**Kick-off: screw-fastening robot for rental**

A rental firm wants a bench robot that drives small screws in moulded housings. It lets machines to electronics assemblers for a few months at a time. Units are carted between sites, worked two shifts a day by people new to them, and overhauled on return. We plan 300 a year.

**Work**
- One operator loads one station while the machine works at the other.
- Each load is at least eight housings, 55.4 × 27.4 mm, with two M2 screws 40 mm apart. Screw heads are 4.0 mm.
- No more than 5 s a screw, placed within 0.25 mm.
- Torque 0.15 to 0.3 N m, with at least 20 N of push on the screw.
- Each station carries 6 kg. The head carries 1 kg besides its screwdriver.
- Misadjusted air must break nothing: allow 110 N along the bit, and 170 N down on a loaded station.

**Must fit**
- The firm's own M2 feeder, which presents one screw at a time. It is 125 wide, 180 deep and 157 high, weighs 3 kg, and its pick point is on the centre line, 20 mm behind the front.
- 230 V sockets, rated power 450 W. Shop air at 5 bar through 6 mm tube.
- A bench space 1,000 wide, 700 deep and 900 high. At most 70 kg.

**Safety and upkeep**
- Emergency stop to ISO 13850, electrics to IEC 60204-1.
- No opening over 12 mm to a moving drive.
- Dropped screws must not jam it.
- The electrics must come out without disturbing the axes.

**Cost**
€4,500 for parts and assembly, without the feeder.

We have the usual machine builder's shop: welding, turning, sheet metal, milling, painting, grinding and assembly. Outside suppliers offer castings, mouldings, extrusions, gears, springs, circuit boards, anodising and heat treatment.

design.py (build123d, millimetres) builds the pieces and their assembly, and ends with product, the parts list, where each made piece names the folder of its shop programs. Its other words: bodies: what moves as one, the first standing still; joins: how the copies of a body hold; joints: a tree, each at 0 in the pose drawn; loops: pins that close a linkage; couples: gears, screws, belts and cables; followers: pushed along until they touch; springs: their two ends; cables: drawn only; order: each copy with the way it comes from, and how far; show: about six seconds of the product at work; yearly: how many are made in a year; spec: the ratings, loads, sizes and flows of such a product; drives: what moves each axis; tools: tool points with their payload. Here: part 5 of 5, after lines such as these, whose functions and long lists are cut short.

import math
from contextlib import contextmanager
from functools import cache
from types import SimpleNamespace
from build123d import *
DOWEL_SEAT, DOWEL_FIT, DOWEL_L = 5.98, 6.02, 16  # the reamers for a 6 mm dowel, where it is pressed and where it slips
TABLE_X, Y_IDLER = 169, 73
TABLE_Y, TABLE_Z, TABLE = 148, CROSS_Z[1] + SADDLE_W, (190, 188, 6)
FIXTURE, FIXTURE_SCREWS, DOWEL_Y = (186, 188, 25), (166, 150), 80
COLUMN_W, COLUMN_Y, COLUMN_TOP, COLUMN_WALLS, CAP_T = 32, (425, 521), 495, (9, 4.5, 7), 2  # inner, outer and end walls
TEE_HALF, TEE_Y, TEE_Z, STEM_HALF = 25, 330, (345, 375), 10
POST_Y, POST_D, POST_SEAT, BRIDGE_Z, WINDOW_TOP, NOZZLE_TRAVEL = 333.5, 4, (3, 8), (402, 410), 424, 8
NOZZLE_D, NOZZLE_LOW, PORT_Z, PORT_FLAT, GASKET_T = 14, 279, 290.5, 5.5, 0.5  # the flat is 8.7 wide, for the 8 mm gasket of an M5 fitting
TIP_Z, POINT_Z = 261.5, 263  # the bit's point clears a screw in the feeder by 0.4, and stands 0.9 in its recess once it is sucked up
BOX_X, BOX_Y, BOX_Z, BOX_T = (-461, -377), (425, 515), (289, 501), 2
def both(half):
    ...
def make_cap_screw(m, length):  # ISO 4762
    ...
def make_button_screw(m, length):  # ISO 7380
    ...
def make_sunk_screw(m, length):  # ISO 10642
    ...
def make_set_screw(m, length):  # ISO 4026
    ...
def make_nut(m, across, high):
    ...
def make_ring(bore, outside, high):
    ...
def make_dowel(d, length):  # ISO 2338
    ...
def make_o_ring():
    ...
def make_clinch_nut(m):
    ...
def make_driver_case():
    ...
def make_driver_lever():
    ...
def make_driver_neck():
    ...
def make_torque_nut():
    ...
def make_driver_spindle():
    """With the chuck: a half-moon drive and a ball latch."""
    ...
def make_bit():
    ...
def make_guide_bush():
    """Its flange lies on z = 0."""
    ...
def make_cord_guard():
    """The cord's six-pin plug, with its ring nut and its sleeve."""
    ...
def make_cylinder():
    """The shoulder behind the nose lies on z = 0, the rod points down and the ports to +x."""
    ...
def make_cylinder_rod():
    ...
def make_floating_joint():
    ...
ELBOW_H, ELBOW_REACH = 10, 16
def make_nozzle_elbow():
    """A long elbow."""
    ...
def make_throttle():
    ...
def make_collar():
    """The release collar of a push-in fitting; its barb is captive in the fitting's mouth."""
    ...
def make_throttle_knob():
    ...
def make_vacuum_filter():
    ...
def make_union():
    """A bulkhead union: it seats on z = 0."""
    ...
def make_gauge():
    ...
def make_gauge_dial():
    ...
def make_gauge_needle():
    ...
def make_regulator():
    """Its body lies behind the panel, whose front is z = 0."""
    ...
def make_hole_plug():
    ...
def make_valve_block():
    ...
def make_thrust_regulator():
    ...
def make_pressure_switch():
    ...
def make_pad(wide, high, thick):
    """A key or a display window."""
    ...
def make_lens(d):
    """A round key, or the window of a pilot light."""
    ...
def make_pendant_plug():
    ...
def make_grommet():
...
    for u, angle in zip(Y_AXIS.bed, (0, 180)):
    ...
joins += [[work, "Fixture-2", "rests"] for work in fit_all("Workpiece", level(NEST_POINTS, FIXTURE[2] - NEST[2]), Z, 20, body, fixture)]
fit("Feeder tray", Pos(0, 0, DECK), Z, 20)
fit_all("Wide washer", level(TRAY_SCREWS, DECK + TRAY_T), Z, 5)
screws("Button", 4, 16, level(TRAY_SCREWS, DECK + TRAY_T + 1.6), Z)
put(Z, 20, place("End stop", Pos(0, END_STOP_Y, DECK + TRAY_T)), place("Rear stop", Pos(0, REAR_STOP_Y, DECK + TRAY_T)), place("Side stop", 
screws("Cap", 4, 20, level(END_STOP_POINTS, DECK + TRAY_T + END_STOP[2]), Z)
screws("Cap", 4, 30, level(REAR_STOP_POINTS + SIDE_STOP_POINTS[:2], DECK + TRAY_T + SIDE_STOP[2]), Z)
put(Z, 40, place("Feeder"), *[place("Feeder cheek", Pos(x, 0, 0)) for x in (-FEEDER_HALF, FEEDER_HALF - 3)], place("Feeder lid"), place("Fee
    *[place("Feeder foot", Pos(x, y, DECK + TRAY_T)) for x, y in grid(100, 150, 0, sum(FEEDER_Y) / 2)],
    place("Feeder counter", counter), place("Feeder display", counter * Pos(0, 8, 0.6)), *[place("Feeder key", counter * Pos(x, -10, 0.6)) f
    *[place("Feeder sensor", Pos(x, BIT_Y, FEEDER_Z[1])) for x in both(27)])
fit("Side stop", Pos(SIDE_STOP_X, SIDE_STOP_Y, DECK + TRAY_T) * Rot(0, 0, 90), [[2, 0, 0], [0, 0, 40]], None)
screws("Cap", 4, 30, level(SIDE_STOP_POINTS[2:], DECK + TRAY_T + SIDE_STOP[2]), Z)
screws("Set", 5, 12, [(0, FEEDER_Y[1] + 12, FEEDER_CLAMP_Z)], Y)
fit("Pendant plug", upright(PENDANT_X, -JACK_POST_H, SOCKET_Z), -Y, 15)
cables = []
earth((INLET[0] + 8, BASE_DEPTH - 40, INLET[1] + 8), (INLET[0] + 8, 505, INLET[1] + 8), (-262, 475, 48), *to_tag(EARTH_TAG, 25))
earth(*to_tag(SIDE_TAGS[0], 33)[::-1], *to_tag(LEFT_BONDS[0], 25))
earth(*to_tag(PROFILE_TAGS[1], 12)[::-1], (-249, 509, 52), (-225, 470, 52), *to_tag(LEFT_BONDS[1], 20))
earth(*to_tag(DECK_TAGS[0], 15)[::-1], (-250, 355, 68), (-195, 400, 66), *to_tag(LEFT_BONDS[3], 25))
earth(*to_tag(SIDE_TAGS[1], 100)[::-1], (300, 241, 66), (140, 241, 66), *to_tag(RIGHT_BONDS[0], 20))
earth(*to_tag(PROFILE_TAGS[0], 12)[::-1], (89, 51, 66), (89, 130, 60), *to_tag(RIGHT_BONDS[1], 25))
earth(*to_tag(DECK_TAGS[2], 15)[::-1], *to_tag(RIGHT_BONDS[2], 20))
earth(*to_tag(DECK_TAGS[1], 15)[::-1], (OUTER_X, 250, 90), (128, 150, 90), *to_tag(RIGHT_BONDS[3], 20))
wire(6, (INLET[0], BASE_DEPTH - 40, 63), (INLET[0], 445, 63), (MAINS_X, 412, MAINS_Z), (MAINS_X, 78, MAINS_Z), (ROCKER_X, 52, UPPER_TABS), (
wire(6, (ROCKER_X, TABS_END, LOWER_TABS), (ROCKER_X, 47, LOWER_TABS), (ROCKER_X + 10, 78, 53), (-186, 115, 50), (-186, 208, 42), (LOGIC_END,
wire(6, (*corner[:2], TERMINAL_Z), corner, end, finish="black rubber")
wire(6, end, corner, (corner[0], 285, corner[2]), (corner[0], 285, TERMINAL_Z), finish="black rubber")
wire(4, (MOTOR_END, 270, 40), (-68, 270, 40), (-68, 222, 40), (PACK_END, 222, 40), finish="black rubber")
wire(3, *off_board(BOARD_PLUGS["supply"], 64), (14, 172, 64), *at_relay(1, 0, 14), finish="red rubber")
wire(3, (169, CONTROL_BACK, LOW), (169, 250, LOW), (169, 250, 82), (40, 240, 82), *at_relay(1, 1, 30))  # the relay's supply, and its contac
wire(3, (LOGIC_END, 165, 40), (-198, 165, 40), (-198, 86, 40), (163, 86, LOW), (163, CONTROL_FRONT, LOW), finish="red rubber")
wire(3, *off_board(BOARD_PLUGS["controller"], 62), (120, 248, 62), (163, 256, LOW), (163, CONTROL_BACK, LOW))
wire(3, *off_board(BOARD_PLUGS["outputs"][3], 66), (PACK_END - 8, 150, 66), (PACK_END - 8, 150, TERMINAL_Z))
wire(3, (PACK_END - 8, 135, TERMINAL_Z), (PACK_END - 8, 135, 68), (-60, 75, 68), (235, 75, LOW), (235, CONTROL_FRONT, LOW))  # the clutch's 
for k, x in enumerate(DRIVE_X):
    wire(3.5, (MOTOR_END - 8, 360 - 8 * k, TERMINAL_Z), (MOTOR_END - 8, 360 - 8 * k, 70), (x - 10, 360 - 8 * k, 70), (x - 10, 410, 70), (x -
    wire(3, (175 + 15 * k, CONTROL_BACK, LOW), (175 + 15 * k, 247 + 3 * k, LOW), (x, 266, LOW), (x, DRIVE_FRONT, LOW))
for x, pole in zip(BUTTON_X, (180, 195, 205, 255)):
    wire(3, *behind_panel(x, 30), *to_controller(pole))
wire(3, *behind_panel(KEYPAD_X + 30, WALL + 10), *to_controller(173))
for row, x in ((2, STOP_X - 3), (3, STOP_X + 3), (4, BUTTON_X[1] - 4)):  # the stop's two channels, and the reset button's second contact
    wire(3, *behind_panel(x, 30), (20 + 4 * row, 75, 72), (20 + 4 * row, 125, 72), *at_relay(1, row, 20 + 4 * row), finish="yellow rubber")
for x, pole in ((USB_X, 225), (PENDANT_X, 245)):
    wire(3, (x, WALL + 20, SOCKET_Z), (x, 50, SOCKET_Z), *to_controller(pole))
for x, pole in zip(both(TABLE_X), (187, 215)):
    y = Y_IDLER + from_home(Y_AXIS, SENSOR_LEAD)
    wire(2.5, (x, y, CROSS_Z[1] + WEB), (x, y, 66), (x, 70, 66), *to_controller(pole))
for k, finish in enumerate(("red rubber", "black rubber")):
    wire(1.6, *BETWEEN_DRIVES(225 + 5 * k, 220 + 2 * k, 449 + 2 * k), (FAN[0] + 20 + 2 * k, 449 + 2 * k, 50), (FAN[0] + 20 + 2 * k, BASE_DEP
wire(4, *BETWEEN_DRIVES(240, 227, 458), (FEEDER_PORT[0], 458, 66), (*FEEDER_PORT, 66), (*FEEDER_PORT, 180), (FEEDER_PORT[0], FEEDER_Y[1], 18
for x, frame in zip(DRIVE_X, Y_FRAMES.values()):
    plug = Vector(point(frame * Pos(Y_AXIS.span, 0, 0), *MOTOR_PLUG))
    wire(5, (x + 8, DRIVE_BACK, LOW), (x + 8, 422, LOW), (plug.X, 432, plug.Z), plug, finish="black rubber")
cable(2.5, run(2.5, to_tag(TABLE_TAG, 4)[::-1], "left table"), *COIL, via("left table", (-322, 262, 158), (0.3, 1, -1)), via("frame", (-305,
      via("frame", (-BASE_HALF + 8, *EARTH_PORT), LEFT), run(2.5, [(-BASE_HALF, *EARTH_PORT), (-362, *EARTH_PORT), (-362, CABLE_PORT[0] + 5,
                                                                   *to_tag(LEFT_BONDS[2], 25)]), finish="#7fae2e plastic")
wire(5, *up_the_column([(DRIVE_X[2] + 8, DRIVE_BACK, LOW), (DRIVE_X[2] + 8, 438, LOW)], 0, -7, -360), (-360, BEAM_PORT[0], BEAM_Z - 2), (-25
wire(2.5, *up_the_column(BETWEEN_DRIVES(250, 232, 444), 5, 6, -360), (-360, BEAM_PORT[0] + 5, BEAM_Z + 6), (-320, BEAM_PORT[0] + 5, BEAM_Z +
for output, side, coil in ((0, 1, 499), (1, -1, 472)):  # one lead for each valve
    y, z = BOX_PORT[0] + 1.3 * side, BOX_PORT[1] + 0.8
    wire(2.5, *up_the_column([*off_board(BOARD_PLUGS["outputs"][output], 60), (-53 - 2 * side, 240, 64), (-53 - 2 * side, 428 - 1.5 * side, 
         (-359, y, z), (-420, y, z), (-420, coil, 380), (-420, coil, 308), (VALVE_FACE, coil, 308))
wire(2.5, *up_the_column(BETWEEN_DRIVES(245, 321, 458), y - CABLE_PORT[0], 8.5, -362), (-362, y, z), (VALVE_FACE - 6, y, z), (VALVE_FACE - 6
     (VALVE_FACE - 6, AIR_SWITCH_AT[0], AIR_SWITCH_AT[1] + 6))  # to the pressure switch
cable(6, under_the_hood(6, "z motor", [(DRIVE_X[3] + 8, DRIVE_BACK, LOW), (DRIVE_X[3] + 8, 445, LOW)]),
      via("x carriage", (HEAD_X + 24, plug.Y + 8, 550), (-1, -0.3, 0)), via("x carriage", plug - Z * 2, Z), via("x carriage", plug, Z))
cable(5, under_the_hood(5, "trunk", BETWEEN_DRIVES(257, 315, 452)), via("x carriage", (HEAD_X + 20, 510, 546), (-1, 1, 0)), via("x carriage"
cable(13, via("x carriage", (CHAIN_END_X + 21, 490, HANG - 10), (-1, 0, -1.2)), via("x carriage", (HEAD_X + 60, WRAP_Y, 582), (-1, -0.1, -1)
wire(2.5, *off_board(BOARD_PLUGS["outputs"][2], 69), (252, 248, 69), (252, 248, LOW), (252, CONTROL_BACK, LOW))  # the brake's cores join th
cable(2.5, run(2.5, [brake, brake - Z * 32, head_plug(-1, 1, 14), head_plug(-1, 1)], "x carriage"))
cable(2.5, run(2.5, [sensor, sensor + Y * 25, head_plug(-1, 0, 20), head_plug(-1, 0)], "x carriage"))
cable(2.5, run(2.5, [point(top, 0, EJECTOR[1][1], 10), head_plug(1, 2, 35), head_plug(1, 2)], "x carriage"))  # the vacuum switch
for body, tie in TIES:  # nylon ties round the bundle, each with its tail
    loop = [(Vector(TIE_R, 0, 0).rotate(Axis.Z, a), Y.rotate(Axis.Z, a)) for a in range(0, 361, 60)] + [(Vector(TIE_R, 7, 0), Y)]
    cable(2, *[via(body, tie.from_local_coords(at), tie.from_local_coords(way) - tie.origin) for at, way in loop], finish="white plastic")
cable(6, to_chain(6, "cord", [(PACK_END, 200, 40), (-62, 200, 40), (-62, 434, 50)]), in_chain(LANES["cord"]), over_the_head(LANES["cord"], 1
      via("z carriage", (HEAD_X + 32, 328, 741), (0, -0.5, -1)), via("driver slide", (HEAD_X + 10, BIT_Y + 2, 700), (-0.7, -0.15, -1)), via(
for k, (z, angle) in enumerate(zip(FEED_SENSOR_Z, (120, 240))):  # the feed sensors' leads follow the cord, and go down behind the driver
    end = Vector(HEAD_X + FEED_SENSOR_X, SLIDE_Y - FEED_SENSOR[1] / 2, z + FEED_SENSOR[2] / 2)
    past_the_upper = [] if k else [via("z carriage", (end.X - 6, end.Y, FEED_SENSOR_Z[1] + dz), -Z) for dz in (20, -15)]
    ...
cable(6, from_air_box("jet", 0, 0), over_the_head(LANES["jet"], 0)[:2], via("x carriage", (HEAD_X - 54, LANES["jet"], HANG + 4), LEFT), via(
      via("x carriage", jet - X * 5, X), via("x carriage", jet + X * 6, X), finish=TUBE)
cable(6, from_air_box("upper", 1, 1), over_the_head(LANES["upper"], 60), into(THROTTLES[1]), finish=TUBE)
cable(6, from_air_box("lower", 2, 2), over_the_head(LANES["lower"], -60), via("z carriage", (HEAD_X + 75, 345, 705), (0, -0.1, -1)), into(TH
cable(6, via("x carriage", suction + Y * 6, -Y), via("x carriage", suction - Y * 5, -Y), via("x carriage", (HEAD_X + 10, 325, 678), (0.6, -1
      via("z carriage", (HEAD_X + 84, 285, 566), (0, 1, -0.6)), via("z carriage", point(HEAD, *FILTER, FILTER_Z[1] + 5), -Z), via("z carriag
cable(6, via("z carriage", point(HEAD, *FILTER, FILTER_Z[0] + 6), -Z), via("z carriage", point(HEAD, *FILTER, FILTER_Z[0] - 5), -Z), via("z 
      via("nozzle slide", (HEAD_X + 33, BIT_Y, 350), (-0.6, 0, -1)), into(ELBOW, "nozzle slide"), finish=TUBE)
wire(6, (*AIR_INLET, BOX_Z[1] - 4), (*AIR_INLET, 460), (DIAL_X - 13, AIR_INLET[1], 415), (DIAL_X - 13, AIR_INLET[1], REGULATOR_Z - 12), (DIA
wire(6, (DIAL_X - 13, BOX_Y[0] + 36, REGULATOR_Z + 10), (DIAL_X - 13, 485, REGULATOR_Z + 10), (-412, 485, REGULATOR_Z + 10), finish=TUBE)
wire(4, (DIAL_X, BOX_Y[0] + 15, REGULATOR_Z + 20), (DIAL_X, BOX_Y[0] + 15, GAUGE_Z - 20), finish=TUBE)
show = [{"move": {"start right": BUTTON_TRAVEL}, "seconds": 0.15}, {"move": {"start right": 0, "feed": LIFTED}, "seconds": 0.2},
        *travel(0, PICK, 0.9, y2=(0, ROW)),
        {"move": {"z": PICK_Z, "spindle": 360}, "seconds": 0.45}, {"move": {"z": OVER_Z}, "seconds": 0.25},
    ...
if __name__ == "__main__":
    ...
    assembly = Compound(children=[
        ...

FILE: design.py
        *[at * make_cylinder() for at in places["Cylinder"]],  # Cylinder
        *[at * make_cylinder_rod() for at in places["Cylinder rod"]],  # Cylinder rod
        *[at * make_nut(16, 22, 6) for at in places["Cylinder nut"]],  # Cylinder nut
        *[at * make_nut(6, 10, 3) for at in places["Rod nut"]],  # Rod nut
        *[at * make_floating_joint() for at in places["Floating joint"]],  # Floating joint
        *[at * make_throttle() for at in places["Throttle"]],  # Throttle
        *[at * make_throttle_knob() for at in places["Throttle knob"]],  # Throttle knob
        *[at * make_collar() for at in places["Throttle collar"]],  # Throttle collar
        *[at * make_vacuum_filter() for at in places["Vacuum filter"]],  # Vacuum filter
        *[at * make_driver_case() for at in places["Driver case"]],  # Driver case
        *[at * make_driver_lever() for at in places["Driver lever"]],  # Driver lever
        *[at * make_driver_neck() for at in places["Driver neck"]],  # Driver neck
        *[at * make_torque_nut() for at in places["Torque nut"]],  # Torque nut
        *[at * make_cord_guard() for at in places["Cord guard"]],  # Cord guard
        *[at * make_driver_spindle() for at in places["Driver spindle"]],  # Driver spindle
        *[at * make_bit() for at in places["Bit"]],  # Bit
        *[at * make_o_ring() for at in places["Nozzle seal"]],  # Nozzle seal
        *[at * make_guide_bush() for at in places["Guide bush"]],  # Guide bush
        *[at * make_ring(5, 8, GASKET_T) for at in places["Port gasket"]],  # Port gasket
        *[at * make_nozzle_elbow() for at in places["Nozzle elbow"]],  # Nozzle elbow
        *[at * make_bush(6, 10, BOX_T + COLUMN_WALLS[1], 5) for at in places["Box bush"]],  # Box bush
        *[at * make_regulator() for at in places["Regulator"]],  # Regulator
        *[at * make_valve_block() for at in places["Valve block"]],  # Valve block
        *[at * make_thrust_regulator() for at in places["Thrust regulator"]],  # Thrust regulator
        *[at * make_pressure_switch() for at in places["Pressure switch"]],  # Pressure switch
        *[at * make_gauge() for at in places["Gauge"]],  # Gauge
        *[at * make_gauge_dial() for at in places["Gauge dial"]],  # Gauge dial
        *[at * make_gauge_needle() for at in places["Gauge needle"]],  # Gauge needle
        *[at * make_ring(40, 46, 5) for at in places["Gauge ring"]],  # Gauge ring
        *[at * make_hole_plug() for at in places["Hole plug"]],  # Hole plug
        *[at * make_ring(30, 40, 7) for at in places["Regulator nut"]],  # Regulator nut
        *[at * make_union() for at in places["Union"]],  # Union
        *[at * make_collar() for at in places["Union collar"]],  # Union collar
        *[at * make_nut(12, 14, 3) for at in places["Union nut"]],  # Union nut
        *[at * make_clinch_nut(3) for at in places["Clinch nut M3"]],  # Clinch nut M3
        *[at * make_grommet() for at in places["Grommet"]],  # Grommet
        *[at * make_dowel(6, DOWEL_L) for at in places["Dowel"]],  # Dowel
        *[at * make_workpiece() for at in places["Workpiece"]],  # Workpiece
        *[at * make_ring(4.3, 12, 1.6) for at in places["Wide washer"]],  # Wide washer
        *[at * make_feeder() for at in places["Feeder"]],  # Feeder
        *[at * make_feeder_cheek() for at in places["Feeder cheek"]],  # Feeder cheek
        *[at * make_feeder_lid() for at in places["Feeder lid"]],  # Feeder lid
        *[at * make_feeder_track() for at in places["Feeder track"]],  # Feeder track
        *[at * make_feeder_foot() for at in places["Feeder foot"]],  # Feeder foot
        *[at * make_pad(46, 35, 0.6) for at in places["Feeder counter"]],  # Feeder counter
        *[at * make_pad(30, 16, 0.4) for at in places["Feeder display"]],  # Feeder display
        *[at * make_lens(7) for at in places["Feeder key"]],  # Feeder key
        *[at * make_lens(3.5) for at in places["Feeder lens"]],  # Feeder lens
        *[at * make_pad(9, 12, 5) for at in places["Feeder sensor"]],  # Feeder sensor
        *[at * make_pendant_plug() for at in places["Pendant plug"]],  # Pendant plug
        *[at * make_sunk_screw(3, 8) for at in places["Sunk screw M3x8"]],  # Sunk screw M3x8
        *[at * make_button_screw(3, 8) for at in places["Button screw M3x8"]],  # Button screw M3x8
        *[at * make_button_screw(4, 12) for at in places["Button screw M4x12"]],  # Button screw M4x12
        *[at * make_sunk_screw(4, 16) for at in places["Sunk screw M4x16"]],  # Sunk screw M4x16
        *[at * make_button_screw(4, 8) for at in places["Button screw M4x8"]],  # Button screw M4x8
        *[at * make_button_screw(3, 6) for at in places["Button screw M3x6"]],  # Button screw M3x6
        *[at * make_sunk_screw(5, 16) for at in places["Sunk screw M5x16"]],  # Sunk screw M5x16
        *[at * make_sunk_screw(4, 12) for at in places["Sunk screw M4x12"]],  # Sunk screw M4x12
        *[at * make_cap_screw(6, 16) for at in places["Cap screw M6x16"]],  # Cap screw M6x16
        *[at * make_cap_screw(3, 12) for at in places["Cap screw M3x12"]],  # Cap screw M3x12
        *[at * make_set_screw(4, 4) for at in places["Set screw M4x4"]],  # Set screw M4x4
        *[at * make_cap_screw(5, 12) for at in places["Cap screw M5x12"]],  # Cap screw M5x12
        *[at * make_cap_screw(5, 16) for at in places["Cap screw M5x16"]],  # Cap screw M5x16
        *[at * make_cap_screw(3, 10) for at in places["Cap screw M3x10"]],  # Cap screw M3x10
        *[at * make_cap_screw(3, 8) for at in places["Cap screw M3x8"]],  # Cap screw M3x8
        *[at * make_cap_screw(4, 30) for at in places["Cap screw M4x30"]],  # Cap screw M4x30
        *[at * make_cap_screw(6, 20) for at in places["Cap screw M6x20"]],  # Cap screw M6x20
        *[at * make_button_screw(4, 10) for at in places["Button screw M4x10"]],  # Button screw M4x10
        *[at * make_button_screw(3, 30) for at in places["Button screw M3x30"]],  # Button screw M3x30
        *[at * make_button_screw(5, 16) for at in places["Button screw M5x16"]],  # Button screw M5x16
        *[at * make_cap_screw(4, 40) for at in places["Cap screw M4x40"]],  # Cap screw M4x40
        *[at * make_cap_screw(4, 16) for at in places["Cap screw M4x16"]],  # Cap screw M4x16
        *[at * make_set_screw(3, 4) for at in places["Set screw M3x4"]],  # Set screw M3x4
        *[at * make_cap_screw(3, 16) for at in places["Cap screw M3x16"]],  # Cap screw M3x16
        *[at * make_button_screw(3, 12) for at in places["Button screw M3x12"]],  # Button screw M3x12
        *[at * make_button_screw(3, 10) for at in places["Button screw M3x10"]],  # Button screw M3x10
        *[at * make_cap_screw(5, 25) for at in places["Cap screw M5x25"]],  # Cap screw M5x25
        *[at * make_button_screw(4, 6) for at in places["Button screw M4x6"]],  # Button screw M4x6
        *[at * make_button_screw(4, 16) for at in places["Button screw M4x16"]],  # Button screw M4x16
        *[at * make_cap_screw(4, 20) for at in places["Cap screw M4x20"]],  # Cap screw M4x20
        *[at * make_set_screw(5, 12) for at in places["Set screw M5x12"]],  # Set screw M5x12
        *[at * make_set_screw(3, 6) for at in places["Set screw M3x6"]],  # Set screw M3x6
        *[at * make_cap_screw(4, 25) for at in places["Cap screw M4x25"]],  # Cap screw M4x25
        *[at * make_sunk_screw(4, 35) for at in places["Sunk screw M4x35"]],  # Sunk screw M4x35
        *[at * make_button_screw(3, 16) for at in places["Button screw M3x16"]],  # Button screw M3x16
    ])

product = {
    "name": "Twin-table screw fastening robot",
    "yearly": 300,
    "pieces": pieces,
    "bodies": bodies,
    "joins": joins,
    "joints": joints,
    "loops": [{"between": [LINK_BODIES[-1], "x carriage"], "at": point(LINKS[-1], 0, 0, 0), "axis": [0, 1, 0]}],
    "couples": couples,
    "followers": [{"joint": "nozzle", "between": ["Nozzle slide-1", nozzle_stop], "toward": -1},
                  *[{"joint": name, "between": [f"Absorber plunger-{k + 1}", "Driver plate-1"], "toward": -1} for k, name in enumerate(ABSORBERS)]],
    "springs": [{"copy": "Nozzle spring-1", "from": ["nozzle slide", point(HEAD, 0, POST_Y, TEE_Z[1])], "to": ["driver slide", point(HEAD, 0, POST_Y, BRIDGE_Z[0])]}],
    "drives": drives,
    "tools": [{"on": "Bit-1", "at": point(BIT, 0, 0, POINT_Z), "payload_kg": 1}] + [{"on": f"Fixture-{k + 1}", "at": [x, TABLE_Y, TABLE_Z + TABLE[2] + FIXTURE[2]], "payload_kg": 6} for k, x in enumerate(both(TABLE_X))],
    "cables": cables,
    "order": order,
    "show": show,
    "spec": {"grams": 63000, "volts": 230, "watts": 450,
             "loads": [{"on": "Bit-1", "newtons": 110, "way": [0, 0, 1]}, {"on": "Fixture-2", "newtons": 170, "way": [0, 0, -1]}],  # the thrust with both regulators opened to 5 bar; the same on 6 kg of work
             "flows": [{"of": "air", "bar": 0.9, "in": point(BIT, 0, 0, TIP_Z + 1), "out": point(ELBOW, ELBOW_REACH - 2, 0, ELBOW_H), "bore": 0.5}]},  # the nozzle's suction: 0.9 bar under the room's pressure, not over it
}
